Families with a large dining room want their crockery, glasses and wine behind doors in one piece of furniture. The product is a tall wooden sideboard on legs, free-standing in front of a wall. It should have the heavy, warm look of about 1970: a broad frame and a geometric wood pattern on the fronts, with no hinge or lock in sight when it is shut. It lives in heated rooms, is carried up stairs, and is sometimes dragged, empty, across a floor.

The maker is a mid-sized furniture works. It planes, moulds, turns, bends, laminates, veneers, routs and sprays, and has regular suppliers of sheet materials, glass, stone, castings, metalwork, upholstery and fittings.

| Need | Target or limit |
|---|---|
| Output | 200 a year, in batches |
| Works cost | €2,400 at most |
| Width; height | 2550 mm; 1500 mm at most |
| Depth over everything | 560 mm at most |
| Clear height underneath, for cleaning | 150 mm at least |
| Empty mass | 170 kg at most |
| Shelf length, for 300 mm plates | 5.5 m at least |
| Wine bottles lying down, 80 mm across, 300 mm long | 8 at least |
| Load on each shelf | 30 kg, sagging 7 mm at most in the long run |
| Load on the top and on the cabinet floor | 50 kg each |
| Downward load on a door's handle | 150 N |
| Forward pull at the top edge, doors open | 300 N without tipping |
| Door opening, neighbours open too | 90° at least |
| Room air | 35 to 65% relative humidity, no door binding |
| Safety and strength | EN 14749 |

**Design reasoning**

**Proportions from the door**

The fronts carry the look, so I start with one door. A square can take a pattern that winds round its centre: four long strips, four short ones and a middle tile, on a grid of five by five units. With a unit of 102 mm the door is 510 mm square, and three lengths of one strip section make every front.

Four doors across, with 4 mm gaps and two 110 mm posts, come to 2280 mm. Five would need 2794 mm, over the limit. Two rows with rails and 170 mm of leg stand 1330 mm high; a third row would pass 1500 mm. Four tall doors, each covering both rows, would save hinges, but room air will bend any door a little. For the same curvature the bow grows with the square of the length, so a 1032 mm door bows four times as much as a 510 mm one. I keep eight small doors.

Behind them are four compartments. One holds ten bottles on three scalloped rails. In the other three, floor and fixed shelves alone give 3.3 m of plate storage, so each gets a loose shelf.

The posts are planks, 110 wide and 32 thick, with the broad face forward. Posts 110 mm square would look as heavy from the front, but they add 0.046 m³ of oak, about 32 kg. That takes my estimated 150 kg to 182 kg, over the limit.

**Wood that moves, and a price**

Between 35 and 65% humidity, oak moves about 1% across the grain. A solid door would grow 5 mm in a 4 mm gap, and a solid top about 4 mm. So the large surfaces are oak-faced plywood, and solid oak goes where there are joints, edges or wear. This also serves the price: 2 mm parquet leaves take a tenth of the oak that 20 mm blocks would.

Each door is a 15 mm plywood core, lipped in oak, with 2 mm of parquet in front and 2 mm of crossed oak veneer behind. The core holds the thin leaves, and the equal layer behind keeps the door from being pulled one way. The leaves' edges are bevelled, so small differences between them read as joint lines.

**A two-metre span with no foot under it**

The long rails span 2060 mm. A centre foot would carry them but would rock the cabinet on an uneven floor. Without it, the divider is the problem. It takes half of two fixed and three loose shelves, 5 × 150 = 750 N, and half of that comes to the front. A 32 × 52 rail on simple supports would sink 375 × 2060³ / (48 × 11,000 × 375,000) = 17 mm.

So the rail does not work alone. The divider is screwed to an upright muntin between two 6 mm backs, which are glued into grooves and act as a deep web. The divider is also dowelled and glued to top and bottom, and works as a bracket off the back.

The front rails meet the posts in the most visible joints. Tenons cut on the rails would make them 2160 mm long and put end-milling on an awkward length. I use a separate flat tenon, 12 mm thick, in chiselled mortises. It is 46 mm wide in the post but 34 mm in the rail, because 46 would leave only 2.9 mm of oak above and below in the lower rail; 34 leaves 8.9. Two domed pegs lock it in the post and a hidden dowel in the rail. The rear rails, out of sight, have two 10 × 60 dowels at each end. The short side rails carry their own tenons.

Loose shelves are 22 mm plywood with a 20 mm oak lipping. With 6,000 MPa for the plywood and 11,000 for the oak, 300 N and the shelf's own 55 N over 1092.5 mm give 3.1 mm. I double that for creep: 6.3 mm. An 18 mm shelf would reach 11 mm. The fixed shelves are also 22 mm, stiffened by a 36 mm high oak rail on which both rows of doors shut.

**Doors that hide their hardware**

Butt hinges would show. Stock concealed cup hinges do not, and their half-overlay form suits a 25 mm divider: two doors covering 10.5 mm each, with 4 mm between them. At the outer ends a stile behind the post gives the same overlay, so all sixteen hinges are alike. The cup sinks 13 mm into the door and leaves 4 mm of plywood plus the parquet.

The handle is an oak block projecting 30 mm, its underside sloped at 45° for the fingers. Its 12 mm tongue is let into the door's top lipping, with the grain running front to back. At 150 N on the very tip, the neck sees 150 × 32 / (62 × 12² / 6) = 3.2 MPa where it enters the lipping.

The same load pulls on the upper hinge. The handle is 438 mm from the cups, which are 384 mm apart: 150 × 438 / 384 = 171 N, plus about 20 N from the door's weight. The plate prises at about 2.7 to 1, so each of its two screws sees roughly 255 N. I estimate their pull-out at 680 N or more, to be tested.

**Making and closing the case**

At 200 a year, in batches, jigs pay and special tooling does not. Rails, lippings, stiles and cleats are plain moulded sections, cut to length and drilled in jigs. Posts are routed and chisel-mortised; their routed mortises have relieved corners, so square tenons fit. Boards come off the panel saw, and only those with rebates or hinge bores go on the router. The parquet is moulded thin and sawn; one strip per door is notched for the handle. Pegs are turned. Hinges, dowels, screws, shelf pins, bumpers and wall straps are bought.

The top could lie over the frame, but that hides the posts' ends, which I want to see. It drops into a rebate 19 mm deep. The sheet is 18 mm, so its face sits 1 mm below the oak and nobody sands through the veneer to level it. A 1.5 mm shadow groove runs all round. The top is glued to the long rails and left dry on posts and side rails, so they can move under it.

The order follows from that. Each end is glued up from two posts, two side rails and a panel. With the frame on its back, the back assembly and front rails go to the left end, the bottom slides in loose, and the right end closes it. Pegs are driven and the bottom is screwed to its cleats. The case is stood up, divider and fixed shelves are let down from above, hinge stiles and upper door stops go in, and the top closes it. Straps, loose shelves and doors follow.

**Against the brief**

- Output: not shown. Batches and jigs suit it, but the hours per cabinet have to be set against the works' capacity.
- Cost: not costed; material, fittings and labour must be totalled against €2,400 before release. Plywood panels, thin parquet, repeated sections and one stock hinge serve it.
- Width and height: met, 2280 and 1330 mm.
- Depth: met, 500.5 mm over handles and straps.
- Clear height: met, 170 mm.
- Mass: met on my estimate of 150 kg; to be weighed.
- Shelf length: met, 6.6 m.
- Bottles: met, ten.
- Shelf load: met by calculation, 6.3 mm on the loose shelves, the worst case. The sag of the whole front at the divider is to be tested.
- Top and floor, 50 kg: met by calculation for the boards. Both span only about 400 mm from front to back; all 50 kg on a 300 mm strip of floor gives 1.4 MPa, under a tenth of plywood's bending strength. The long rails under them are to be tested.
- Handle load: to be tested. The weak spot is the hinge-plate screws, which enter only 10 mm.
- Tipping: missed free-standing, met only with both straps fixed to the wall. Free-standing with its doors open, I estimate that it tips at 180 N. The straps hold the other 120 N. Run straight down to the wall, they pull 480 mm behind the front feet and share 120 × 1330 / 480 = 330 N; each is rated 1 kN. Ballast at the back would need the same 330 N, or 34 kg, and break the mass limit. So the buyer must be asked whether wall fixing will do; that is still open.
- Door opening: missed for the middle pair in each row. Each door opens 95° alone, but the two hung on the divider meet at their handles at about 87° when both are open. The space between their open faces is too narrow for two 30 mm handles; a grip cut into the door would clear, but would break the pattern. So before release all eight doors must get that grip instead of the block, unless the buyer would rather keep the pattern whole and accept 87°. Its depth, and its strength under 150 N, have to be worked out for a door 19 mm thick. At 90° the bare faces would stand only about 9 mm apart, so the pair must also be tried on the bought hinges.
- Humidity: to be tested. I estimate that tolerances and movement use 1.4 of the 1.5 mm groove at the top's ends; if it closes, the top must be sawn shorter. The doors' tightest gaps are 3 mm, under the top rail and over the bottom one. A door's plywood grows about 0.5 mm in height, its top and bottom lippings 0.4 mm together and the top rail 0.7 mm, so swelling alone won't bind them; their bow is the open point.
- Dragging, empty: to be tested at the leg joints. In the leg itself, half the cabinet's weight pushing sideways gives only 750 × 170 / (110 × 32² / 6) = 6.8 MPa.
- EN 14749: to be tested.

One more trade-off: the hinge springs hold a door shut with only about 3 N at the handle. A catch would hold better, but needs fitting and setting on eight doors. On stairs 3 N is too little: with the cabinet tipped right onto its front, a door's own weight pulls with 20 × 384 / 438, about 18 N, at the handle, and the door can swing out at the people carrying it. So every cabinet must come with carrying instructions, which are still to be written: the doors are taken off their slide-on hinges first, and then the three loose shelves are taken out, since they only lie on their pins and, with the doors off, can tilt out past the hinge stiles. The model still has the handle blocks on all eight doors, not the grips.

design.py (build123d, millimetres) builds the pieces and their assembly, and ends with product, the parts list, where each made piece names the folder of its shop programs. Its other words: bodies: what moves as one, the first standing still; joins: how the copies of a body hold; joints: a tree, each at 0 in the pose drawn; stops: copies that meet at the end of a range; loops: pins that close a linkage; order: each copy with the way it comes from, and how far; show: about six seconds of the product at work; carries: the load of its use; yearly: how many are made in a year; spec: the ratings, loads, sizes and flows of such a product. Part 1 of 2:

FILE: design.py
"""Oak highboard with eight parquet doors. The origin is on the floor, under its middle."""
from math import atan2, cos, degrees, radians, sin

from build123d import *


LEFT, RIGHT, FRONT, REAR, BOTTOM, TOP = -1, 1, -1, 1, -1, 1
SIDES, LEVELS = (LEFT, RIGHT), (TOP, BOTTOM)

# Frame
WIDTH, HEIGHT, DEPTH = 2280, 1330, 480
POST_W, FRAME_T, EDGE_R = 110, 32, 2
CLEARANCE = 170
RAIL_H = {TOP: 70, BOTTOM: 52}
RAIL_Z = {TOP: HEIGHT - RAIL_H[TOP] / 2, BOTTOM: CLEARANCE + RAIL_H[BOTTOM] / 2}
SPAN, INNER_W, INNER_D = WIDTH - 2 * POST_W, WIDTH - 2 * FRAME_T, DEPTH - 2 * FRAME_T
FLOOR_Z, HEAD_Z = CLEARANCE + RAIL_H[BOTTOM], HEIGHT - RAIL_H[TOP]
OPENING_H, MID_Z = HEAD_Z - FLOOR_Z, (HEAD_Z + FLOOR_Z) / 2

# Frame joints
PEG_HEAD, PEG_RISE, PEG_PITCH, PEG_INSET = 11, 3.5, 29, 26.5
PEG_Z = {TOP: HEIGHT - 43, BOTTOM: RAIL_Z[BOTTOM]}
DOME_R = ((PEG_HEAD / 2) ** 2 + PEG_RISE ** 2) / (2 * PEG_RISE)
PEG_D, PEG_L, PEG_LEAD = 6, 30, 1  # shank
# The front rails outreach the mill, so each has a flat tenon let into its end
IN_POST, IN_RAIL, AUGER_POINT = (46, 50, 5), (34, 45, 3), 3.6  # its width and length there, and chisel strokes a mortise
TENON_LEAD, FLUTE_W, FLUTE_DEPTH = 1.5, 5, 1  # lead-in, and a flute in each cheek that lets glue and air out
TENON_DOWEL, TENON_DOWEL_X = (8, 25), 22  # locks the tenon in its rail, from behind
RAIL_DOWEL, RAIL_DOWEL_PITCH = (10, 60), 22  # the rear rails are dowelled instead
TENON_T, TENON_W, TENON_L = 12, 30, 24  # all tenons are that thick; width and length on the side rails
GROOVE, TONGUE_L = 8, 7.5  # depth of the panel grooves, and of what stands in them
REBATE, REBATE_H = 6, 19  # round rails and posts, for the top; deeper than the sheet, so that the oak stands over the veneer
TOP_GAP = 1.5  # shadow groove all round the top: room for sawing, racking and the posts' seasonal movement
FIT, PLAY, END_PLAY = 0.2, 0.05, 0.5  # flat joints, round joints, floors of holes
SHORT = 0.6  # boards that lie between posts or rails are cut so much short, so that the shoulders close
RELIEF_D, RELIEF_INSET = 6, 2  # reliefs in routed corners

BOARD, DIVIDER_T, SHELF_T, BACK_T, TONGUE_T = 18, 25, 22, 6, 9
END_LIP, BACK_LIP = BOARD - TONGUE_T, 6  # from the frame's inner face to its grooves
MORTISE_X = (POST_W - FRAME_T) / 2  # from the middle of a post, as are the next two
END_GROOVE_X, BACK_GROOVE_Y = POST_W / 2 - FRAME_T + END_LIP + TONGUE_T / 2, BACK_LIP + (BACK_T - FRAME_T) / 2
MUNTIN_W, MUNTIN_T = 70, BACK_T + 2 * BACK_LIP
CLEAT, BEARER_L = 25, 360  # section of the cleats under the bottom and of the bearers under the middle shelves
DIVIDER_LIP, SHELF_LIP, MIDDLE_RAIL_H = 12, 20, 36  # oak lippings
DOWEL, DOWEL_IN_FACE, DOWEL_ROW = (8, 30), 11, (-128, 0, 128)
RAIL_SCREW_ROW = {SPAN: (-900, -300, 300, 900), INNER_D: (-120, 120)}  # along the cleats
PANEL_SCREW_ROW = {SPAN: (-960, -360, 360, 960), INNER_D: (-160, 160)}
MUNTIN_SCREW_ROW = (-450, -150, 150, 450)
STRAP_X, STRAP_L, STRAP_EYE, STRAP_T = 800, 200, 16, 2  # against tipping; the free eye is screwed to the wall
PANEL_Z = {TOP: HEIGHT - REBATE_H, BOTTOM: FLOOR_Z - BOARD}  # undersides
JOINT_Z = {TOP: (HEAD_Z + GROOVE + PANEL_Z[TOP]) / 2, BOTTOM: RAIL_Z[BOTTOM] - GROOVE / 2}
SHELF_Z = MID_Z + MIDDLE_RAIL_H / 2  # top of the middle shelves
BEARER_Z = SHELF_Z - SHELF_T - CLEAT / 2
DIVIDER_Y = -INNER_D / 2 + FIT + DIVIDER_LIP  # the plywood's front edge
BAY_W, BAY_X = (INNER_W - DIVIDER_T) / 2, (INNER_W + DIVIDER_T) / 4
BACK_W = (SPAN - MUNTIN_W) / 2 + 2 * TONGUE_L

# Doors: a lipped plywood core, with the parquet on its face and as much oak on its back, so that it stays flat
UNIT, TILE_BEVEL, TILE_END = 102, 0.8, 20  # a leaf's sides are bevelled, and its ends are sawn so many degrees off square
LEAF_T, CORE_T, DOOR_LIP = 2, 15, 20  # parquet, backing and side lippings; core; top and bottom lippings
DOOR, DOOR_GAP, ROW_GAP = 5 * UNIT, 4, 12
BUMPER_D, BUMPER_T, BUMPER_X, BUMPER_Z = 8, 1.5, DOOR / 2 - 20, DOOR / 2 - 6  # at both free corners
STOP_L, STOP_W, STOP_T, STOP_SCREW_PITCH, STOP_SCREW_X = 120, 45, 15, 70, 32  # what they meet at head and floor
DOOR_PITCH, DOOR_BACK, CORE_W = DOOR + DOOR_GAP, CORE_T + LEAF_T, DOOR - 2 * LEAF_T
DOOR_Y = -INNER_D / 2 - BUMPER_T - DOOR_BACK  # the face that the parquet is glued to
ROW_Z = {level: MID_Z + level * (DOOR + ROW_GAP) / 2 for level in LEVELS}
PULL_W, PULL_H, PULL_OUT, PULL_ROOT, PULL_BEVEL, PULL_INSET = 62, 34, 30, 12, 1, 18
PULL_LAND = PULL_OUT - (PULL_H - PULL_ROOT)  # behind it the underside rises at 45 degrees
PULL_X = DOOR / 2 - PULL_INSET - PULL_W / 2
PULL_PLAY, PULL_NOTCH_R, PULL_SCREW_PITCH = 0.8, 1.5, 30  # where its tongue is let in

# Stock two-link cup hinge, half overlay: 35 mm bore, 52 x 5.5 screw pattern, plate to the 32 mm system (5 mm holes, 37 back)
CUP_D, CUP_DEPTH, CUP_INSET, CUP_SCREW_PITCH, CUP_SCREW_X = 35, 13, 22.5, 52, 5.5
SYSTEM, SYSTEM_D, SYSTEM_SETBACK = 32, 5, 37
HINGE_PITCH, SETTING = 12 * SYSTEM, 2  # each hinge is set so far either way in height, side and depth
INNER_PINS, OUTER_PINS = (Vector(-9, -7), Vector(10.5, -8)), (Vector(-9.5, 0), Vector(11.5, 3))  # in cup and arm
SWING = 116  # the cup turns so far on the inner link, which turns 21 degrees back: the door opens 95 degrees
PIN_D, INNER_LINK_W, OUTER_LINK_W, LINK_H, CHEEK, FORK_L = 3, 6, 5, 8, 2, 15
WELL_FLOOR, WELL_X, RIM_T, WING_W = -11.5, (-5, 14.5), 1, 16  # of the cup
PLATE_T, RIB_W, RIB_H, RIB_Y, PAD_L = 3, 11, 9, (14, 64), 14  # the arm slides onto the plate's rib and rocks on its pad
SIDE_SCREW, SIDE_SCREW_Y, NECK_D, NECK_L, ARM_SCREW = (6, 10), 22, 3.5, 1.5, (4, 8)
WELL_H = LINK_H + 2 * (CHEEK + FIT)
ARM_H = WELL_H + 2 * CHEEK
PLATE_X = (DIVIDER_T - DOOR_GAP) / 2 - CUP_INSET  # from the cup to the face that the plate is screwed to
PLATE_Y, PAD_X, PAD_Y = BUMPER_T + SYSTEM_SETBACK, PLATE_X + RIB_H + SETTING, RIB_Y[1] - PAD_L / 2
STILE_W, STILE_D, STILE_L, STILE_DOWEL_X, STILE_DOWEL_PITCH = 45, 66, 480, 30, 256
STILE_X = 2 * DOOR_PITCH - DIVIDER_T / 2  # the outer doors overlay their stiles as far as the inner ones the divider

# Loose shelves and bottle rack
SUPPORT_L, SUPPORT_HEAD, SUPPORT_RIBS = 10, 7, 5.2  # shelf pins; no collar stands above their flat top
SUPPORT_Y, SUPPORT_HOLES = (-112, 176), 8  # rows to the 32 mm system, near both edges of the shelf
LOOSE_L, LOOSE_D, LOOSE_Y, LOOSE_TILT = BAY_W - 3, 324, 44, 25
LOOSE_Z = {level: ROW_Z[level] + level * SYSTEM / 2 for level in LEVELS}  # the holes in use
BOTTLES, BOTTLE_D, BOTTLE_PITCH, BOTTLE_SINK = 10, 80, 90, 22  # for 0.75 l wine bottles
RACK_H, RACK_T, RACK_Y = 55, 25, (-55, 50, 155)  # a bottle's body lies on two rails, base first or neck first
RACK_L = BOTTLES * BOTTLE_PITCH + RACK_T

# Screws, diameter and length, and the holes for each diameter
CASE_SCREW, SHORT_SCREW, CUP_SCREW, PULL_SCREW, EURO_SCREW = (4, 40), (4, 30), (3.5, 15), (3, 30), (6.3, 13)
PILOT, CLEAR = {6.3: SYSTEM_D, 4: 2.8, 3.5: 2.5, 3: 2.1}, {6.3: 6.5, 4: 4.5, 3.5: 3.9, 3: 3.4}


def seat(x, y, z, out):
    """The place of a fastener or hole; its z axis looks out of the hole."""
    return Plane((x, y, z), z_dir=out).location


def polar(r, angle):
    return Vector(r * cos(radians(angle)), r * sin(radians(angle)))


X, Y, Z = Vector(1, 0, 0), Vector(0, 1, 0), Vector(0, 0, 1)
ON_FLOOR = (Align.CENTER, Align.CENTER, Align.MIN)

# Places of the case. A wall's origin is on its inner face, and its y axis points into the cabinet.
FRONT_WALL, REAR_WALL = (Rot(Z=angle) * Pos(Y=-INNER_D / 2) for angle in (0, 180))
END_WALL = {side: Rot(Z=90 * side) * Pos(Y=-INNER_W / 2) for side in SIDES}
WALLS = [(FRONT_WALL, SPAN), (REAR_WALL, SPAN), (END_WALL[LEFT], INNER_D), (END_WALL[RIGHT], INNER_D)]
CLEATS = [(wall * Pos(0, CLEAT / 2, PANEL_Z[BOTTOM] - CLEAT / 2), length) for wall, length in WALLS]
POST = {(side, face): Pos(side * (WIDTH - POST_W) / 2, face * (DEPTH - FRAME_T) / 2) for side in SIDES for face in (FRONT, REAR)}
RAIL = {level: Pos(0, -FRAME_T / 2, RAIL_Z[level]) for level in LEVELS}  # in its wall
END_PANEL = {side: END_WALL[side] * Pos(Z=MID_Z) for side in SIDES}
MUNTIN = REAR_WALL * Pos(0, -MUNTIN_T / 2, MID_Z)
DIVIDER = Pos(0, (DIVIDER_Y + INNER_D / 2) / 2, FLOOR_Z)
MIDDLE_SHELF = {side: Pos(side * BAY_X, (SHELF_LIP - SHORT) / 2, SHELF_Z - SHELF_T) for side in SIDES}
MIDDLE_RAIL = {side: FRONT_WALL * Pos(side * BAY_X, SHELF_LIP / 2, MID_Z) for side in SIDES}
BEARERS = [Pos(side * (BAY_X + end * (BAY_W - CLEAT) / 2), 0, BEARER_Z) * Rot(Z=90 - 90 * side * end) for side in SIDES for end in (-1, 1)]
STILES = [Pos(side * STILE_X, -INNER_D / 2, ROW_Z[level]) * Rot(Y=90 - 90 * side) for side in SIDES for level in LEVELS]
STOPS = [FRONT_WALL * Pos(X=side * DOOR_PITCH) * place for place in (Pos(Z=HEAD_Z - STOP_T) * Rot(90, 180), Pos(Z=FLOOR_Z)) for side in SIDES]
STRAPS = [Pos(side * STRAP_X, DEPTH / 2 + STRAP_T, RAIL_Z[TOP]) * Rot(90, 180) for side in SIDES]
RACKS = [Pos(DOOR_PITCH, y, FLOOR_Z) for y in RACK_Y]
SHELVED = [(LEFT, TOP), (RIGHT, TOP), (LEFT, BOTTOM)]
LOOSE_SHELVES = [Pos(side * BAY_X, LOOSE_Y, LOOSE_Z[level] + SUPPORT_HEAD / 2) for side, level in SHELVED]

# Places of the doors, by rows from the upper left, each with the side that its pull is on
DOORS = [(Pos((i - 1.5) * DOOR_PITCH, DOOR_Y, ROW_Z[level]), (RIGHT, LEFT)[i % 2]) for level in LEVELS for i in range(4)]
HANDED = {hand: Rot(Y=90 - 90 * hand) for hand in SIDES}
FACE = Rot(X=90)
OUTER_RING = [Rot(Z=-90 * i) * Pos(-UNIT / 2, 2 * UNIT) for i in range(4)]  # clockwise from the top
INNER_RING = [Rot(Z=-90 * i) * Pos(UNIT / 2, UNIT) for i in range(4)]
NOTCHED = {LEFT: 0, RIGHT: 1}  # the strip of the outer ring that the pull passes through
LIPPING = {level: Pos(0, CORE_T / 2, level * (DOOR - DOOR_LIP) / 2) for level in LEVELS}
PULL = {hand: Pos(hand * PULL_X, 0, DOOR / 2) for hand in SIDES}
HINGE = {hand: [Pos(hand * (CUP_INSET - DOOR / 2), DOOR_BACK, level * HINGE_PITCH / 2) * HANDED[hand] for level in LEVELS] for hand in SIDES}
HINGES = [door * hinge for door, hand in DOORS for hinge in HINGE[hand]]
BUMPERS = [door * seat(hand * BUMPER_X, DOOR_BACK, level * BUMPER_Z, -Y) for door, hand in DOORS for level in LEVELS]

# Screws, in the piece that their heads bear on
RAIL_SCREWS = {length: [seat(x, CLEAT / 2, 0, Y) for x in row] for length, row in RAIL_SCREW_ROW.items()}
PANEL_SCREWS = {length: [seat(x, 0, -CLEAT / 2, -Z) for x in row] for length, row in PANEL_SCREW_ROW.items()}
MUNTIN_SCREWS = [seat(0, -MUNTIN_T / 2, z, -Y) for z in MUNTIN_SCREW_ROW]
STOP_SCREWS = [seat(side * STOP_SCREW_PITCH / 2, STOP_SCREW_X, STOP_T, Z) for side in SIDES]
PULL_SCREWS = [seat(side * PULL_SCREW_PITCH / 2, CORE_T / 2, 0, Z) for side in SIDES]
CUP_SCREWS = [seat(CUP_SCREW_X, CHEEK, level * CUP_SCREW_PITCH / 2, Y) for level in LEVELS]
PLATE_SCREWS = [seat(PLATE_X + PLATE_T, PLATE_Y, level * SYSTEM / 2, X) for level in LEVELS]
ARM_SEAT = seat(PAD_X + PLATE_T, PAD_Y, 0, X)
SIDE_SEAT = seat(PLATE_X + RIB_H, SIDE_SCREW_Y, 0, X)

# Fasteners, in the cabinet
ALL_RAIL_SCREWS = [cleat * s for cleat, length in CLEATS for s in RAIL_SCREWS[length]]
ALL_PANEL_SCREWS = [cleat * s for cleat, length in CLEATS for s in PANEL_SCREWS[length]]
ALL_STOP_SCREWS = [stop * s for stop in STOPS for s in STOP_SCREWS]
ALL_PLATE_SCREWS = [hinge * s for hinge in HINGES for s in PLATE_SCREWS]
RACK_SCREWS = [rack * seat(side * (BOTTLES / 2 - 1) * BOTTLE_PITCH, 0, -BOARD, -Z) for rack in RACKS for side in SIDES]
TENONS = [Pos(side * SPAN / 2, (FRAME_T - DEPTH) / 2, PEG_Z[level]) * HANDED[side] for side in SIDES for level in LEVELS]
PEGS = [tenon * seat(PEG_INSET, -FRAME_T / 2, row * PEG_PITCH / 2, -Y) for tenon in TENONS for row in LEVELS]
STEP_RELIEFS = [seat(-RELIEF_INSET, 0, row * (IN_RAIL[0] / 2 + RELIEF_INSET), Y) for row in LEVELS]  # in a tenon
TENON_DOWELS = [tenon * seat(-TENON_DOWEL_X, (FRAME_T - TENON_DOWEL[1]) / 2, 0, Y) for tenon in TENONS]
RAIL_DOWELS = [seat(side * SPAN / 2, (DEPTH - FRAME_T) / 2, JOINT_Z[level] + row * RAIL_DOWEL_PITCH / 2, X)
               for side in SIDES for level in LEVELS for row in LEVELS]
DOWEL_SHIFT = DOWEL[1] / 2 - DOWEL_IN_FACE
DIVIDER_DOWELS = [seat(0, y, z, Z) for z in (PANEL_Z[TOP] - DOWEL_SHIFT, FLOOR_Z + DOWEL_SHIFT) for y in DOWEL_ROW]
SHELF_DOWELS = [bearer * seat(CLEAT / 2 - DOWEL_SHIFT, y, 0, X) for bearer in BEARERS for y in DOWEL_ROW]
STILE_DOWELS = [stile * seat(STILE_DOWEL_X, 0, level * STILE_DOWEL_PITCH / 2, Y) for stile in STILES for level in LEVELS]
SUPPORTS = [seat(side * BAY_X + end * BAY_W / 2, y, LOOSE_Z[level], -end * X) for side, level in SHELVED for end in SIDES for y in SUPPORT_Y]
SUPPORT_ROWS = [(y, ROW_Z[level] + (i - (SUPPORT_HOLES - 1) / 2) * SYSTEM) for y in SUPPORT_Y for level in LEVELS for i in range(SUPPORT_HOLES)]


def bore(seats, d, depth, place=Location()):
    """Holes at the seats, in the piece that stands at place."""
    with Locations([place.inverse() * s for s in seats]):
        Hole(d / 2, depth)


def sockets(seats, dowel, place):
    bore(seats, dowel[0], dowel[1] / 2 + END_PLAY, place)


def pilots(seats, screw, place=Location()):
    bore(seats, PILOT[screw[0]], screw[1] + END_PLAY, place)


def countersinks(seats, screw, place=Location()):
    with Locations([place.inverse() * s for s in seats]):
        CounterSinkHole(CLEAR[screw[0]] / 2, screw[0], screw[1], counter_sink_angle=90)


def auger_row(size):
    return [(i / (size[2] - 1) - 0.5) * (size[0] - TENON_T) for i in range(size[2])]


def mortises(size, way, place):
    """Square chisel mortises for the front tenons, in the post (way 1) or rail (way -1) that stands at place."""
    depth, mouths = size[1] + END_PLAY, [place.inverse() * tenon for tenon in TENONS]
    with Locations(mouths):
        Box(2 * depth, TENON_T + FIT, size[0] + FIT, mode=Mode.SUBTRACT)
    with Locations([mouth * seat(way * depth, 0, z, way * X) for mouth in mouths for z in auger_row(size)]):
        Cone(TENON_T / 2, 0, AUGER_POINT, align=ON_FLOOR, mode=Mode.SUBTRACT)


def reliefs(w, h):
    return GridLocations(w - 2 * RELIEF_INSET, h - 2 * RELIEF_INSET, 2, 2)


def relieved_slot(w, h):
    """A routed slot that takes a square tenon."""
    with BuildSketch() as slot:
        Rectangle(w, h)
        with reliefs(w, h):
            Circle(RELIEF_D / 2)
    return slot.sketch


def post(side, face):
    place, inside = POST[side, face], Plane.XZ.offset(face * FRAME_T / 2)
    with BuildPart() as part:
        Box(POST_W, FRAME_T, HEIGHT, align=ON_FLOOR)
        fillet(part.edges(), EDGE_R)
        with BuildSketch(inside):  # mortises for the side rails
            with Locations([(side * MORTISE_X, z) for z in JOINT_Z.values()]):
                add(relieved_slot(TENON_T + FIT, TENON_W + FIT))
        extrude(amount=TENON_L + END_PLAY, dir=face * Y, mode=Mode.SUBTRACT)
        with BuildSketch(inside):  # groove for the end panel, from mortise to mortise
            with Locations((side * END_GROOVE_X, sum(JOINT_Z.values()) / 2)):
                SlotOverall(JOINT_Z[TOP] - JOINT_Z[BOTTOM], TONGUE_T + FIT, rotation=90)
        extrude(amount=GROOVE, dir=face * Y, mode=Mode.SUBTRACT)
        with BuildSketch(inside), Locations((-side * POST_W / 2, HEIGHT)):  # rebate for the top's corner
            add(relieved_slot(2 * (POST_W - FRAME_T + REBATE), 2 * REBATE_H))
        extrude(amount=REBATE, dir=face * Y, mode=Mode.SUBTRACT)
        if face == FRONT:
            mortises(IN_POST, 1, place)
            bore(PEGS, PEG_D, FRAME_T, place)
            sockets(STILE_DOWELS, DOWEL, place)
        else:
            with BuildSketch(Plane.YZ.offset(-side * POST_W / 2)):  # stopped groove for the back
                with Locations((BACK_GROOVE_Y, MID_Z)):
                    SlotCenterToCenter(OPENING_H + 2 * GROOVE, BACK_T + FIT, rotation=90)
            extrude(amount=GROOVE, dir=side * X, mode=Mode.SUBTRACT)
            sockets(RAIL_DOWELS, RAIL_DOWEL, place)
    return part.part


def make_front_left_post():
    return post(LEFT, FRONT)


def make_front_right_post():
    return post(RIGHT, FRONT)


def make_rear_left_post():
    return post(LEFT, REAR)


def make_rear_right_post():
    return post(RIGHT, REAR)


def rail_section(level, panel=0, lip=0):
    """Rounded on the outer face; grooved for a panel of that thickness, lip away from the inner face; rebated for the top."""
    with BuildSketch() as section:
        Rectangle(FRAME_T, RAIL_H[level])
        fillet(section.vertices().group_by(Axis.X)[0], EDGE_R)
        if panel:
            with Locations((FRAME_T / 2 - lip - panel / 2, -level * RAIL_H[level] / 2)):
                Rectangle(panel + FIT, 2 * GROOVE, mode=Mode.SUBTRACT)
        if level == TOP:
            with Locations((FRAME_T / 2, RAIL_H[TOP] / 2)):
                Rectangle(2 * REBATE, 2 * REBATE_H, mode=Mode.SUBTRACT)
    return section.sketch


def bored_front_rail(level):
    place = FRONT_WALL * RAIL[level]
    with BuildPart() as part:
        extrude(Plane.YZ * rail_section(level), SPAN / 2, both=True)
        sockets(TENON_DOWELS, TENON_DOWEL, place)
        pilots(ALL_RAIL_SCREWS, CASE_SCREW, place)
        pilots(ALL_STOP_SCREWS, SHORT_SCREW, place)
    return part.part


def front_rail(level):
    with BuildPart() as part:
        add(bored_front_rail(level))
        mortises(IN_RAIL, -1, FRONT_WALL * RAIL[level])
    return part.part


def make_front_top_rail():
    return front_rail(TOP)


def make_front_bottom_rail():
    return front_rail(BOTTOM)


def rear_rail(level):
    place = REAR_WALL * RAIL[level]
    with BuildPart() as part:
        extrude(Plane.YZ * rail_section(level, BACK_T, BACK_LIP), SPAN / 2, both=True)
        sockets(RAIL_DOWELS, RAIL_DOWEL, place)
        pilots(ALL_RAIL_SCREWS, CASE_SCREW, place)
        pilots(STRAPS, SHORT_SCREW, place)
    return part.part


def make_rear_top_rail():
    return rear_rail(TOP)


def make_rear_bottom_rail():
    return rear_rail(BOTTOM)

def side_rail(level):
    with BuildPart() as part:
        extrude(Plane.YZ * rail_section(level, TONGUE_T, END_LIP), INNER_D / 2, both=True)
        with Locations((0, 0, JOINT_Z[level] - RAIL_Z[level])):
            Box(INNER_D + 2 * TENON_L, TENON_T, TENON_W)
        pilots(ALL_RAIL_SCREWS, CASE_SCREW, END_WALL[RIGHT] * RAIL[level])
    return part.part


def make_side_top_rail():
    return side_rail(TOP)


def make_side_bottom_rail():
    return side_rail(BOTTOM)

def tenon_outline():
    """Its step bears on the rail's end, and so sets the peg holes in line with the post's."""
    with BuildSketch() as outline:
        Rectangle(IN_POST[1], IN_POST[0], align=(Align.MIN, Align.CENTER))
        Rectangle(IN_RAIL[1], IN_RAIL[0], align=(Align.MAX, Align.CENTER))
        tips = outline.vertices().group_by(Axis.X)
        chamfer(tips[0] + tips[-1], TENON_LEAD)
    return outline.sketch


def make_loose_tenon():
    with BuildPart() as part:
        extrude(Plane.XZ * tenon_outline(), TENON_T / 2, both=True)
        with BuildSketch():  # both tips taper in thickness too
            with Locations(((IN_POST[1] - IN_RAIL[1]) / 2, 0)):
                side = Rectangle(IN_POST[1] + IN_RAIL[1], TENON_T)
            chamfer(side.vertices(), TENON_LEAD)
        extrude(amount=IN_POST[0], both=True, mode=Mode.INTERSECT)
        with GridLocations(0, TENON_T, 1, 2):
            Box(2 * IN_POST[1], 2 * FLUTE_DEPTH, FLUTE_W, mode=Mode.SUBTRACT)
        bore(STEP_RELIEFS, RELIEF_D, TENON_T)
        bore(PEGS, PEG_D, FRAME_T, TENONS[0])
        sockets(TENON_DOWELS, TENON_DOWEL, TENONS[0])
    return part.part


def make_peg():
    r = (PEG_D - PLAY) / 2
    with BuildPart() as part:
        with BuildSketch(Plane.XZ):
            with BuildLine():
                Polyline((0, PEG_RISE), (0, -PEG_L), (r - PEG_LEAD, -PEG_L), (r, PEG_LEAD - PEG_L), (r, 0), (PEG_HEAD / 2, 0))
                RadiusArc((0, PEG_RISE), (PEG_HEAD / 2, 0), DOME_R)
            make_face()
        revolve(axis=Axis.Z)
    return part.part


def cleat(length):
    with BuildPart() as part:
        Box(length - SHORT, CLEAT, CLEAT)
        countersinks(RAIL_SCREWS[length] + PANEL_SCREWS[length], CASE_SCREW)
    return part.part


def make_long_cleat():
    return cleat(SPAN)


def make_short_cleat():
    return cleat(INNER_D)


def make_top():
    with BuildPart() as part:
        Box(INNER_W + 2 * (REBATE - TOP_GAP), INNER_D + 2 * (REBATE - TOP_GAP), BOARD, align=ON_FLOOR)
        sockets(DIVIDER_DOWELS, DOWEL, Pos(Z=PANEL_Z[TOP]))
    return part.part


def make_bottom():
    place = Pos(Z=PANEL_Z[BOTTOM])
    with BuildPart() as part:
        Box(INNER_W - SHORT, INNER_D - SHORT, BOARD, align=ON_FLOOR)
        sockets(DIVIDER_DOWELS, DOWEL, place)
        pilots(ALL_PANEL_SCREWS, CASE_SCREW, place)
        pilots(ALL_STOP_SCREWS, SHORT_SCREW, place)
        countersinks(RACK_SCREWS, CASE_SCREW, place)
    return part.part


def end_panel(side):
    with BuildPart() as part:
        with BuildSketch(Plane.XZ):
            Rectangle(INNER_D - SHORT, OPENING_H - SHORT)
        extrude(amount=END_LIP)
        with BuildSketch(Plane.XZ.offset(END_LIP)):
            Rectangle(INNER_D + 2 * TONGUE_L, OPENING_H + 2 * TONGUE_L)
        extrude(amount=TONGUE_T)
        sockets(SHELF_DOWELS, DOWEL, END_PANEL[side])
        bore([seat(side * INNER_W / 2, y, z, X) for y, z in SUPPORT_ROWS], SYSTEM_D, SUPPORT_L + END_PLAY, END_PANEL[side])
    return part.part


def make_left_end_panel():
    return end_panel(LEFT)


def make_right_end_panel():
    return end_panel(RIGHT)


def muntin_section():
    with BuildSketch() as section:
        Rectangle(MUNTIN_W, MUNTIN_T)
        with GridLocations(MUNTIN_W, 0, 2, 1):
            Rectangle(2 * GROOVE, BACK_T + FIT, mode=Mode.SUBTRACT)
    return section.sketch


def make_muntin():
    with BuildPart() as part:
        extrude(muntin_section(), OPENING_H / 2, both=True)
        Box(MUNTIN_W - 2 * GROOVE, BACK_T, OPENING_H + 2 * TONGUE_L)
        countersinks(MUNTIN_SCREWS, CASE_SCREW)
    return part.part


def make_back():
    with BuildPart() as part:
        Box(BACK_W, BACK_T, OPENING_H + 2 * TONGUE_L)
    return part.part


def make_divider():
    with BuildPart() as part:
        Box(DIVIDER_T, INNER_D / 2 - DIVIDER_Y, PANEL_Z[TOP] - FLOOR_Z, align=ON_FLOOR)
        sockets(DIVIDER_DOWELS, DOWEL, DIVIDER)
        pilots([MUNTIN * s for s in MUNTIN_SCREWS], CASE_SCREW, DIVIDER)
        bore(SHELF_DOWELS, DOWEL[0], DIVIDER_T, DIVIDER)  # right through, for the fittings of both bays
        bore(ALL_PLATE_SCREWS + [seat(0, y, z, X) for y, z in SUPPORT_ROWS], SYSTEM_D, DIVIDER_T, DIVIDER)
    return part.part


def make_divider_lipping():
    with BuildPart() as part:
        Box(DIVIDER_T, DIVIDER_LIP, PANEL_Z[TOP] - FLOOR_Z, align=ON_FLOOR)
    return part.part


def make_shelf_bearer():
    with BuildPart() as part:
        Box(CLEAT, BEARER_L, CLEAT)
        sockets(SHELF_DOWELS[:len(DOWEL_ROW)], DOWEL, BEARERS[0])
    return part.part


def make_middle_shelf():
    with BuildPart() as part:
        Box(BAY_W - SHORT, INNER_D - SHELF_LIP - SHORT, SHELF_T, align=ON_FLOOR)
    return part.part


def make_middle_rail():
    """The middle shelf's lipping, behind the gap between the rows; the doors of both rows shut against it."""
    with BuildPart() as part:
        Box(BAY_W - SHORT, SHELF_LIP, MIDDLE_RAIL_H)
    return part.part


def make_door_stop():
    with BuildPart() as part:
        Box(STOP_L, STOP_W, STOP_T, align=(Align.CENTER, Align.MIN, Align.MIN))
        countersinks(STOP_SCREWS, SHORT_SCREW)
    return part.part


def make_hinge_stile():
    with BuildPart() as part:
        Box(STILE_W, STILE_D, STILE_L, align=(Align.MIN, Align.MIN, Align.CENTER))
        sockets(STILE_DOWELS, DOWEL, STILES[0])
        pilots(ALL_PLATE_SCREWS, EURO_SCREW, STILES[0])
    return part.part


def make_loose_shelf():
    with BuildPart() as part:
        Box(LOOSE_L, LOOSE_D, SHELF_T, align=ON_FLOOR)
    return part.part


def lipping_section():
    with BuildSketch() as section:
        Rectangle(SHELF_LIP, SHELF_T, align=(Align.MAX, Align.MIN))
        fillet(section.vertices().group_by(Axis.X)[0], EDGE_R)
    return section.sketch


def make_shelf_lipping():
    with BuildPart() as part:
        extrude(Plane.YZ * lipping_section(), LOOSE_L / 2, both=True)
    return part.part


def make_bottle_rail():
    with BuildPart() as part:
        with BuildSketch(Plane.XZ):
            Rectangle(RACK_L, RACK_H, align=(Align.CENTER, Align.MIN))
            with Locations((0, RACK_H - BOTTLE_SINK + BOTTLE_D / 2)), GridLocations(BOTTLE_PITCH, 0, BOTTLES, 1):
                Circle(BOTTLE_D / 2, mode=Mode.SUBTRACT)
        extrude(amount=RACK_T / 2, both=True)
        pilots(RACK_SCREWS, CASE_SCREW, RACKS[0])
    return part.part


def core(hand):
    with BuildPart() as part:
        Box(CORE_W, CORE_T, DOOR - 2 * DOOR_LIP, align=(Align.CENTER, Align.MIN, Align.CENTER))
        bore([hinge * seat(0, 0, 0, Y) for hinge in HINGE[hand]], CUP_D, CUP_DEPTH)
        pilots([hinge * s for hinge in HINGE[hand] for s in CUP_SCREWS], CUP_SCREW)
        pilots([PULL[hand] * s for s in PULL_SCREWS], PULL_SCREW)
    return part.part


def make_left_door_core():
    return core(RIGHT)


def make_right_door_core():
    return core(LEFT)


def make_top_lipping():  # turned end for end on a right door
    with BuildPart() as part:
        Box(CORE_W, CORE_T, DOOR_LIP)
        with BuildSketch(Plane.XZ), Locations((PULL_X, DOOR_LIP / 2)):
            add(relieved_slot(PULL_W + FIT, 2 * PULL_ROOT))
        extrude(amount=CORE_T, both=True, mode=Mode.SUBTRACT)
        pilots([PULL[RIGHT] * s for s in PULL_SCREWS], PULL_SCREW, LIPPING[TOP])
    return part.part


def make_bottom_lipping():
    with BuildPart() as part:
        Box(CORE_W, CORE_T, DOOR_LIP)
    return part.part


def make_side_lipping():
    with BuildPart() as part:
        Box(LEAF_T, CORE_T, DOOR)
    return part.part


def make_door_backing():
    with BuildPart() as part:
        with Locations((0, CORE_T + LEAF_T / 2, 0)):
            Box(DOOR, LEAF_T, DOOR)
        chamfer(part.edges().group_by(Axis.Y)[-1], TILE_BEVEL)
        bore([hinge * seat(0, 0, 0, Y) for hinge in HINGE[RIGHT]], CUP_D + 2 * END_PLAY, CUP_DEPTH)
        bore([hinge * s for hinge in HINGE[RIGHT] for s in CUP_SCREWS], CLEAR[CASE_SCREW[0]], CUP_DEPTH)
    return part.part


def pull_notch(hand):
    """The room for the pull's tongue, in the strip that it passes through."""
    with BuildSketch() as notch:
        with Locations(OUTER_RING[NOTCHED[hand]].inverse() * Pos(hand * PULL_X, DOOR / 2)):
            RectangleRounded(PULL_W + 2 * PULL_PLAY, 2 * (PULL_ROOT + PULL_PLAY), PULL_NOTCH_R)
    return notch.sketch


def leaf_section():
    with BuildSketch() as section:
        Rectangle(UNIT, LEAF_T, align=(Align.CENTER, Align.MIN))
        chamfer(section.vertices().group_by(Axis.Y)[-1], TILE_BEVEL)
    return section.sketch


def tile(units, hand=None):
    with BuildPart() as part:
        extrude(Plane.YZ * leaf_section(), units * UNIT / 2, both=True)
        with BuildSketch(Plane.XZ):
            Trapezoid(units * UNIT, LEAF_T, 90 - TILE_END, align=(Align.CENTER, Align.MIN))
        extrude(amount=UNIT, both=True, mode=Mode.INTERSECT)
        if hand:
            extrude(pull_notch(hand), LEAF_T, mode=Mode.SUBTRACT)
    return part.part


def make_long_strip():
    return tile(4)


def make_end_notched_strip():
    return tile(4, RIGHT)


def make_edge_notched_strip():
    return tile(4, LEFT)


def make_short_strip():
    return tile(2)


def make_centre_tile():
    return tile(1)


def pull_section():
    nose = -LEAF_T - PULL_OUT
    with BuildSketch() as section:  # the underside slopes up to the door, for the fingers
        Polygon((CORE_T, 0), (nose, 0), (nose, -PULL_H), (nose + PULL_LAND, -PULL_H), (-LEAF_T, -PULL_ROOT), (CORE_T, -PULL_ROOT), align=None)
    return section.sketch


def make_pull():
    """Its grain runs from front to back, through the neck."""
    with BuildPart() as part:
        extrude(Plane.YZ * pull_section(), PULL_W / 2, both=True)
        chamfer(part.edges().group_by(Axis.Y)[0], PULL_BEVEL)
        countersinks(PULL_SCREWS, PULL_SCREW)
    return part.part


# Bought parts. Those of the hinge have their origin in the middle of the cup, on the door's back
def heading(pins):
    return degrees(atan2((pins[1] - pins[0]).Y, (pins[1] - pins[0]).X))


def bar(ends, width):
    with BuildSketch() as slot:
        SlotCenterPoint((ends[0] + ends[1]) / 2, ends[1], width)
    return slot.sketch


def make_hinge_cup():
    angle = heading(INNER_PINS) + SWING
    touch = INNER_PINS[0] + polar(INNER_LINK_W / 2, angle + 90)
    foot, lip = (touch + polar((y - touch.Y) / sin(radians(angle)), angle) for y in (WELL_FLOOR, 0))
    with BuildPart() as part:
        with BuildSketch(Plane.XZ):
            Circle((CUP_D - FIT) / 2)
        extrude(amount=CUP_DEPTH - FIT)
        with BuildSketch(Plane.XZ):
            Circle(CUP_D / 2 + CHEEK)
        extrude(amount=-RIM_T)
        with BuildSketch(Plane.XZ), Locations((CUP_SCREW_X, 0)):
            SlotCenterToCenter(CUP_SCREW_PITCH, WING_W, rotation=90)
        extrude(amount=-CHEEK)
        with BuildSketch():  # the well that the links swing in; its ramp stops the open door
            Polygon(foot, (WELL_X[1], WELL_FLOOR), (WELL_X[1], CHEEK), (-CUP_D, CHEEK), (-CUP_D, 0), lip, align=None)
            with Locations(INNER_PINS[0]):
                Circle(INNER_LINK_W / 2 + FIT)
        extrude(amount=WELL_H / 2, both=True, mode=Mode.SUBTRACT)
        with Locations((WELL_X[0], WELL_FLOOR)):  # wider for the arm's nose
            Box(WELL_X[1] - WELL_X[0], CUP_D, ARM_H + FIT, align=(Align.MIN, Align.MIN, Align.CENTER), mode=Mode.SUBTRACT)
        with Locations(INNER_PINS[0], OUTER_PINS[0]):
            Cylinder(PIN_D / 2, ARM_H)
        with Locations(OUTER_PINS[0]):  # two stubs, which the inner link passes between
            Cylinder(PIN_D / 2, LINK_H + FIT, mode=Mode.SUBTRACT)
        countersinks(CUP_SCREWS, CUP_SCREW)
    return part.part


def make_inner_link():
    with BuildPart() as part:
        extrude(bar(INNER_PINS, INNER_LINK_W), LINK_H / 2, both=True)
        with Locations(*INNER_PINS):
            Cylinder(OUTER_LINK_W / 2, WELL_H - FIT)
            Hole((PIN_D + PLAY) / 2)
    return part.part


def make_outer_link():
    with BuildPart() as part:
        extrude(bar(OUTER_PINS, OUTER_LINK_W), (WELL_H - FIT) / 2, both=True)
        with Locations(OUTER_PINS[0]):
            Box(2 * FORK_L, 2 * FORK_L, LINK_H + FIT, mode=Mode.SUBTRACT)
        with Locations(*OUTER_PINS):
            Hole((PIN_D + PLAY) / 2)
    return part.part


def make_hinge_arm():
    nose, knee = INNER_PINS[1], OUTER_PINS[1]
    low, high, front = PLATE_X + PLATE_T + SETTING, PAD_X + PLATE_T, knee.X + INNER_LINK_W / 2
    with BuildPart() as part:
        with BuildSketch():
            add(bar((nose, knee), INNER_LINK_W))
            Polygon((low, RIB_Y[1]), (low, RIB_Y[0] - SETTING), (high, knee.Y), nose, (front, knee.Y), (front, RIB_H),
                    (high, SIDE_SCREW_Y - SIDE_SCREW[0] / 2), (high, RIB_Y[1]), align=None)
        extrude(amount=ARM_H / 2, both=True)
        with Locations((0, knee.Y + INNER_LINK_W / 2)):  # room for the links
            Box(CUP_D, CUP_D, WELL_H, align=(Align.CENTER, Align.MAX, Align.CENTER), mode=Mode.SUBTRACT)
        with Locations(nose, knee):
            Cylinder(PIN_D / 2, ARM_H)
        with Locations((PAD_X, RIB_Y[1])):  # channel for the rib
            Box(RIB_H, RIB_Y[1] - RIB_Y[0] + SETTING, RIB_W + FIT, align=(Align.MAX, Align.MAX, Align.CENTER), mode=Mode.SUBTRACT)
        with BuildSketch(Plane.YZ.offset(PAD_X)), Locations((RIB_Y[1], 0)):  # the fork under the arm screw sets the depth
            SlotCenterToCenter(PAD_L + 2 * SETTING, CLEAR[ARM_SCREW[0]])
        extrude(amount=PLATE_T, mode=Mode.SUBTRACT)
        bore([SIDE_SEAT], *SIDE_SCREW)
    return part.part


def make_side_screw():
    """Runs in the arm, with its neck in the plate's T-slot: it sets the door sideways."""
    r, top = SIDE_SCREW[0] / 2, SIDE_SCREW[1] - 2 * NECK_L
    with BuildPart() as part:
        with BuildSketch(Plane.XZ):
            Polygon((0, top), (0, -2 * NECK_L), (r, -2 * NECK_L), (r, -NECK_L), (NECK_D / 2, -NECK_L), (NECK_D / 2, 0), (r, 0), (r, top), align=None)
        revolve(axis=Axis.Z)
        with Locations((0, 0, top)):
            Box(2 * r, RIM_T, 2 * NECK_L, mode=Mode.SUBTRACT)
    return part.part

def make_hinge_plate():
    with BuildPart() as part:
        with BuildSketch(Plane.YZ.offset(PLATE_X)), Locations((PLATE_Y, 0)):
            SlotCenterToCenter(SYSTEM + 2 * SETTING, WING_W, rotation=90)
            with GridLocations(0, SYSTEM, 1, 2):  # these slots set the height
                SlotCenterToCenter(2 * SETTING, CLEAR[EURO_SCREW[0]], rotation=90, mode=Mode.SUBTRACT)
        extrude(amount=PLATE_T)
        with Locations((PLATE_X, RIB_Y[1])):
            Box(RIB_H, RIB_Y[1] - RIB_Y[0], RIB_W, align=(Align.MIN, Align.MAX, Align.CENTER))
            Box(RIB_H + SETTING, PAD_L, RIB_W, align=(Align.MIN, Align.MAX, Align.CENTER))
        for d, depth in ((NECK_D, 0), (SIDE_SCREW[0], NECK_L)):  # T-slot for the side screw
            with BuildSketch(Plane.YZ.offset(PLATE_X + RIB_H - depth)), Locations((RIB_Y[0], 0)):
                SlotCenterToCenter(2 * (SIDE_SCREW_Y - RIB_Y[0] + SETTING), d + FIT)
            extrude(amount=-NECK_L - FIT, mode=Mode.SUBTRACT)
        bore([ARM_SEAT], ARM_SCREW[0], RIB_H + SETTING + PLATE_T)
    return part.part


def make_bumper():
    with BuildPart() as part:
        Cylinder(BUMPER_D / 2, BUMPER_T, align=(Align.CENTER, Align.CENTER, Align.MAX))
        fillet(part.edges().sort_by(Axis.Z)[0], BUMPER_T / 2)
    return part.part

def make_wall_strap():
    with BuildPart() as part:
        with Locations((0, -STRAP_L / 2, -STRAP_T / 2)):
            Cylinder(STRAP_T / 2 - FIT, STRAP_L, rotation=(90, 0, 0))
            with GridLocations(0, STRAP_L, 1, 2):
                Cylinder(STRAP_EYE / 2, STRAP_T)
        countersinks([Location(), Pos(Y=-STRAP_L)], SHORT_SCREW)
    return part.part


def make_shelf_pin():
    with BuildPart() as part:
        Cylinder(SUPPORT_RIBS / 2, SUPPORT_L, align=(Align.CENTER, Align.CENTER, Align.MAX))
        with BuildSketch():
            RectangleRounded(SUPPORT_HEAD, SUPPORT_HEAD, SUPPORT_HEAD / 4)
        extrude(amount=SUPPORT_L)
    return part.part


def make_dowel(d, length):
    with BuildPart() as part:
        Cylinder((d - PLAY) / 2, length)
        chamfer(part.edges().filter_by(GeomType.CIRCLE), d / 8)
    return part.part


def make_screw(d, length):
    with BuildPart() as part:
        with BuildSketch(Plane.XZ):
            Polygon((0, 0), (0, -length), (d / 2, 1.2 * d - length), (d / 2, -d / 2), (d, 0), align=None)
        revolve(axis=Axis.Z)
    return part.part


def make_pan_screw(d, length):
    with BuildPart() as part:
        Cylinder(d, 0.775 * d, align=ON_FLOOR)  # head to ISO 7045
        fillet(part.edges().sort_by(Axis.Z)[-1], d / 2)
        Cylinder(d / 2, length, align=(Align.CENTER, Align.CENTER, Align.MAX))
    return part.part


def make_euro_screw(d, length):
    with BuildPart() as part:
        Cylinder(0.75 * d, d / 3, align=ON_FLOOR)
        fillet(part.edges().sort_by(Axis.Z)[-1], d / 6)
        Cylinder(d / 2, length, align=(Align.CENTER, Align.CENTER, Align.MAX))
    return part.part


if __name__ == "__main__":
    side_top_rail, side_bottom_rail, back = make_side_top_rail(), make_side_bottom_rail(), make_back()
    loose_tenon, peg, long_cleat, short_cleat = make_loose_tenon(), make_peg(), make_long_cleat(), make_short_cleat()
    middle_shelf, middle_rail, shelf_bearer = make_middle_shelf(), make_middle_rail(), make_shelf_bearer()
    door_stop, hinge_stile = make_door_stop(), make_hinge_stile()
    loose_shelf, shelf_lipping, bottle_rail = make_loose_shelf(), make_shelf_lipping(), make_bottle_rail()
    left_core, right_core, backing, pull = make_left_door_core(), make_right_door_core(), make_door_backing(), make_pull()
    top_lipping, bottom_lipping, side_lipping = make_top_lipping(), make_bottom_lipping(), make_side_lipping()
    long_strip, short_strip, centre_tile = make_long_strip(), make_short_strip(), make_centre_tile()
    end_notched, edge_notched = make_end_notched_strip(), make_edge_notched_strip()
    cup, inner_link, outer_link, arm, plate = make_hinge_cup(), make_inner_link(), make_outer_link(), make_hinge_arm(), make_hinge_plate()
    side_screw, arm_screw, euro_screw = make_side_screw(), make_pan_screw(*ARM_SCREW), make_euro_screw(*EURO_SCREW)
    bumper, wall_strap, shelf_pin = make_bumper(), make_wall_strap(), make_shelf_pin()
    dowel, rail_dowel, tenon_dowel = (make_dowel(*d) for d in (DOWEL, RAIL_DOWEL, TENON_DOWEL))
    case_screw, short_screw, cup_screw, pull_screw = (make_screw(*s) for s in (CASE_SCREW, SHORT_SCREW, CUP_SCREW, PULL_SCREW))
    assembly = Compound(children=[
        POST[LEFT, FRONT] * make_front_left_post(),  # Front left post-1
        POST[RIGHT, FRONT] * make_front_right_post(),  # Front right post-1
        POST[LEFT, REAR] * make_rear_left_post(),  # Rear left post-1
        POST[RIGHT, REAR] * make_rear_right_post(),  # Rear right post-1
        FRONT_WALL * RAIL[TOP] * make_front_top_rail(),  # Front top rail-1
        FRONT_WALL * RAIL[BOTTOM] * make_front_bottom_rail(),  # Front bottom rail-1
        REAR_WALL * RAIL[TOP] * make_rear_top_rail(),  # Rear top rail-1
        REAR_WALL * RAIL[BOTTOM] * make_rear_bottom_rail(),  # Rear bottom rail-1
        *[END_WALL[side] * RAIL[TOP] * side_top_rail for side in SIDES],  # Side top rail
        *[END_WALL[side] * RAIL[BOTTOM] * side_bottom_rail for side in SIDES],  # Side bottom rail
        *[place * loose_tenon for place in TENONS],  # Loose tenon
        *[place * peg for place in PEGS],  # Peg
        *[place * long_cleat for place, length in CLEATS if length == SPAN],  # Long cleat
        *[place * short_cleat for place, length in CLEATS if length == INNER_D],  # Short cleat
        Pos(Z=PANEL_Z[TOP]) * make_top(),  # Top-1
        Pos(Z=PANEL_Z[BOTTOM]) * make_bottom(),  # Bottom-1
        END_PANEL[LEFT] * make_left_end_panel(),  # Left end panel-1
        END_PANEL[RIGHT] * make_right_end_panel(),  # Right end panel-1
        MUNTIN * make_muntin(),  # Muntin-1
        *[Pos(X=side * (SPAN + MUNTIN_W) / 4) * MUNTIN * back for side in SIDES],  # Back
        DIVIDER * make_divider(),  # Divider-1
        Pos(0, DIVIDER_Y - DIVIDER_LIP / 2, FLOOR_Z) * make_divider_lipping(),  # Divider lipping-1
        *[MIDDLE_SHELF[side] * middle_shelf for side in SIDES],  # Middle shelf
        *[MIDDLE_RAIL[side] * middle_rail for side in SIDES],  # Middle rail
        *[place * shelf_bearer for place in BEARERS],  # Shelf bearer
        *[place * door_stop for place in STOPS],  # Door stop
        *[place * hinge_stile for place in STILES],  # Hinge stile
        *[place * loose_shelf for place in LOOSE_SHELVES],  # Loose shelf
        *[place * Pos(Y=-LOOSE_D / 2) * shelf_lipping for place in LOOSE_SHELVES],  # Shelf lipping
        *[place * bottle_rail for place in RACKS],  # Bottle rail
        *[door * left_core for door, _ in DOORS[0::2]],  # Left door core
        *[door * right_core for door, _ in DOORS[1::2]],  # Right door core
        *[door * LIPPING[TOP] * Rot(Z=90 - 90 * hand) * top_lipping for door, hand in DOORS],  # Top lipping
        *[door * LIPPING[BOTTOM] * bottom_lipping for door, _ in DOORS],  # Bottom lipping
        *[door * Pos(side * (DOOR - LEAF_T) / 2, CORE_T / 2) * side_lipping for door, _ in DOORS for side in SIDES],  # Side lipping
        *[door * HANDED[hand] * backing for door, hand in DOORS],  # Door backing
        *[door * FACE * OUTER_RING[NOTCHED[hand]] * end_notched for door, hand in DOORS[0::2]],  # End-notched strip
        *[door * FACE * OUTER_RING[NOTCHED[hand]] * edge_notched for door, hand in DOORS[1::2]],  # Edge-notched strip
        *[door * FACE * OUTER_RING[i] * long_strip for door, hand in DOORS for i in range(4) if i != NOTCHED[hand]],  # Long strip
        *[door * FACE * place * short_strip for door, _ in DOORS for place in INNER_RING],  # Short strip
        *[door * FACE * Rot(Z=90) * centre_tile for door, _ in DOORS],  # Centre tile
        *[door * PULL[hand] * pull for door, hand in DOORS],  # Pull
        *[place * cup for place in HINGES],  # Hinge cup
        *[place * inner_link for place in HINGES],  # Inner link
        *[place * outer_link for place in HINGES],  # Outer link
        *[place * arm for place in HINGES],  # Hinge arm
        *[place * SIDE_SEAT * side_screw for place in HINGES],  # Side screw
        *[place * plate for place in HINGES],  # Hinge plate
        *[place * ARM_SEAT * arm_screw for place in HINGES],  # Arm screw
        *[place * bumper for place in BUMPERS],  # Bumper
        *[place * wall_strap for place in STRAPS],  # Wall strap
        *[place * shelf_pin for place in SUPPORTS],  # Shelf pin
        *[place * tenon_dowel for place in TENON_DOWELS],  # Tenon dowel
        *[place * rail_dowel for place in RAIL_DOWELS],  # Rail dowel
        *[place * dowel for place in DIVIDER_DOWELS],  # Divider dowel
        *[place * dowel for place in SHELF_DOWELS],  # Shelf dowel
        *[place * dowel for place in STILE_DOWELS],  # Stile dowel
        *[place * case_screw for place in ALL_RAIL_SCREWS],  # Rail screw
        *[place * case_screw for place in ALL_PANEL_SCREWS],  # Panel screw
        *[place * short_screw for place in ALL_STOP_SCREWS],  # Stop screw
        *[place * short_screw for place in STRAPS],  # Strap screw
        *[MUNTIN * place * case_screw for place in MUNTIN_SCREWS],  # Muntin screw
        *[place * case_screw for place in RACK_SCREWS],  # Rack screw
        *[hinge * place * cup_screw for hinge in HINGES for place in CUP_SCREWS],  # Cup screw
        *[place * euro_screw for place in ALL_PLATE_SCREWS],  # Plate screw
        *[door * PULL[hand] * place * pull_screw for door, hand in DOORS for place in PULL_SCREWS],  # Pull screw
    ])


def one(name, i=0):
    return f"{name}-{i + 1}"


def run(name, i, n, skip=0):
    """The i-th run of n copies of a piece."""
    return [one(name, skip + i * n + k) for k in range(n)]


def put(copies, way, travel=50):
    return {"put": [copies] if isinstance(copies, str) else copies, "from": list(way), "travel": travel}


def reach_in(copies, *moves):
    """Brought in through the open front."""
    return {"put": copies, "path": [list(move) for move in (*moves, -DEPTH * Y)]}


def group(name, first, *steps):
    return {"group": name, "steps": [{"put": [first]}, *steps]}


def glue(copies, *others):
    return [[a, b, "glue"] for a in ([copies] if isinstance(copies, str) else copies) for b in others]


LONG_RAILS = ["Front top rail-1", "Front bottom rail-1", "Rear top rail-1", "Rear bottom rail-1"]
END_PANELS = {LEFT: "Left end panel-1", RIGHT: "Right end panel-1"}
HINGE_PARTS = ["Hinge cup", "Inner link", "Outer link", "Hinge arm", "Side screw"]
DOOR_NAMES = [f"{row} door {i + 1}" for row in ("upper", "lower") for i in range(4)]
order, joins, bodies, joints, loops, stops = [], [], {"case": []}, [], [], []

# The ends
for i, side in enumerate(SIDES):
    end = ("left", "right")[i]
    front, rear, panel, inward = f"Front {end} post-1", f"Rear {end} post-1", END_PANELS[side], -side * X
    upper, lower, bearer, dowels = one("Side top rail", i), one("Side bottom rail", i), one("Shelf bearer", 2 * i + 1), run("Shelf dowel", 2 * i + 1, 3)
    order += [group(f"{end} panel", panel, put(dowels, inward), put(bearer, inward)),
              group(f"{end} rail", lower, put(one("Short cleat", i), inward), put(run("Rail screw", i, 2, 8), inward)),
              group(f"{end} end", front, put(f"@{end} panel", Y), put(upper, Y, 500), put(f"@{end} rail", Y, 500), put(rear, Y))]
    joins += glue([upper, lower], front, rear, panel) + glue(panel, front, rear) + glue(lower, one("Short cleat", i))
    joins += glue(dowels, bearer, panel) + glue(bearer, panel)
    joins += glue(front, *LONG_RAILS[:2], *run("Loose tenon", i, 2), *run("Peg", i, 4))
    joins += glue(rear, one("Back", i), *LONG_RAILS[2:], *run("Rail dowel", i, 4))

# The long rails, the back and the bottom
for i, rail in enumerate(LONG_RAILS):
    k, inward, steps = i % 2, Y if i < 2 else -Y, []
    for n, side in zip((k, k + 2), SIDES):
        if i < 2:
            tenon, dowel = one("Loose tenon", n), one("Tenon dowel", n)
            steps += [put(tenon, side * X, 70), put(dowel, Y)]
            joins += glue(tenon, rail, dowel, *run("Peg", n, 2)) + glue(dowel, rail)
        else:
            steps += [put(run("Rail dowel", n, 2), side * X, 70)]
            joins += glue(run("Rail dowel", n, 2), rail)
    if k:
        steps += [put(one("Long cleat", i // 2), inward), put(run("Rail screw", i // 2, 4), inward)]
        joins += glue(rail, one("Long cleat", i // 2))
    order += [group(rail[:-2].lower(), rail, *steps)]
order += [group("back", "@rear bottom rail", put("Muntin-1", Z), put("Back-1", -X, 1100), put("Back-2", X, 1100), put("@rear top rail", Z)),
          group("floor", "Bottom-1", put(run("Bottle rail", 0, 3), Z), put(run("Rack screw", 0, 6), -Z),
                put(run("Door stop", 1, 2), Z), put(run("Stop screw", 1, 4), Z))]
joins += glue(["Muntin-1", "Back-1", "Back-2"], *LONG_RAILS[2:]) + glue("Muntin-1", "Back-1", "Back-2")

# The frame is glued up lying on its back. The bottom stays loose in it until both ends are clamped and pegged.
order += [{"put": ["@left end"]}, *[put(f"@{unit}", X, 150) for unit in ("back", "front top rail", "front bottom rail")],
          put("@floor", X, INNER_W), put("@right end", X, 150), put(run("Peg", 0, 8), -Y), put(run("Panel screw", 0, 12), -Z)]

# It is stood on its legs. Divider and middle shelves are let down into it, each onto what carries it, and the top closes it.
# The top is glued to the ledges of the long rails; its ends lie dry on posts and side rails, which move under them.
order += [group("divider", "Divider-1", put("Divider lipping-1", -Y), put(run("Divider dowel", 0, 3), Z), put(run("Divider dowel", 1, 3), -Z),
                *[put(copies, side * X) for i, side in enumerate(SIDES) for copies in (run("Shelf dowel", 2 * i, 3), one("Shelf bearer", 2 * i))]),
          put("@divider", Z, HEIGHT), put(run("Muntin screw", 0, 4), Y)]
joins += glue(run("Divider dowel", 0, 3), "Divider-1", "Top-1") + glue(run("Divider dowel", 1, 3), "Divider-1", "Bottom-1")
joins += glue("Divider-1", "Top-1", "Bottom-1", "Divider lipping-1") + glue("Top-1", *LONG_RAILS[::2])
for i, front in enumerate(("Front left post-1", "Front right post-1")):
    shelf, bearers = one("Middle shelf", i), run("Shelf bearer", i, 2)
    order += [group(f"shelf {i + 1}", shelf, put(one("Middle rail", i), -Y)), put(f"@shelf {i + 1}", Z, OPENING_H)]
    joins += glue(run("Shelf dowel", 2 * i, 3), bearers[0], "Divider-1") + glue(bearers[0], "Divider-1") + glue(shelf, one("Middle rail", i), *bearers)
    joins += glue(front, *run("Stile dowel", i, 4), *run("Hinge stile", i, 2))
    joins += [join for n in (2 * i, 2 * i + 1) for join in glue(run("Stile dowel", n, 2), one("Hinge stile", n))]
    order += [reach_in(run(piece, i, n), 50 * Y, -150 * SIDES[i] * X) for piece, n in (("Stile dowel", 4), ("Hinge stile", 2))]
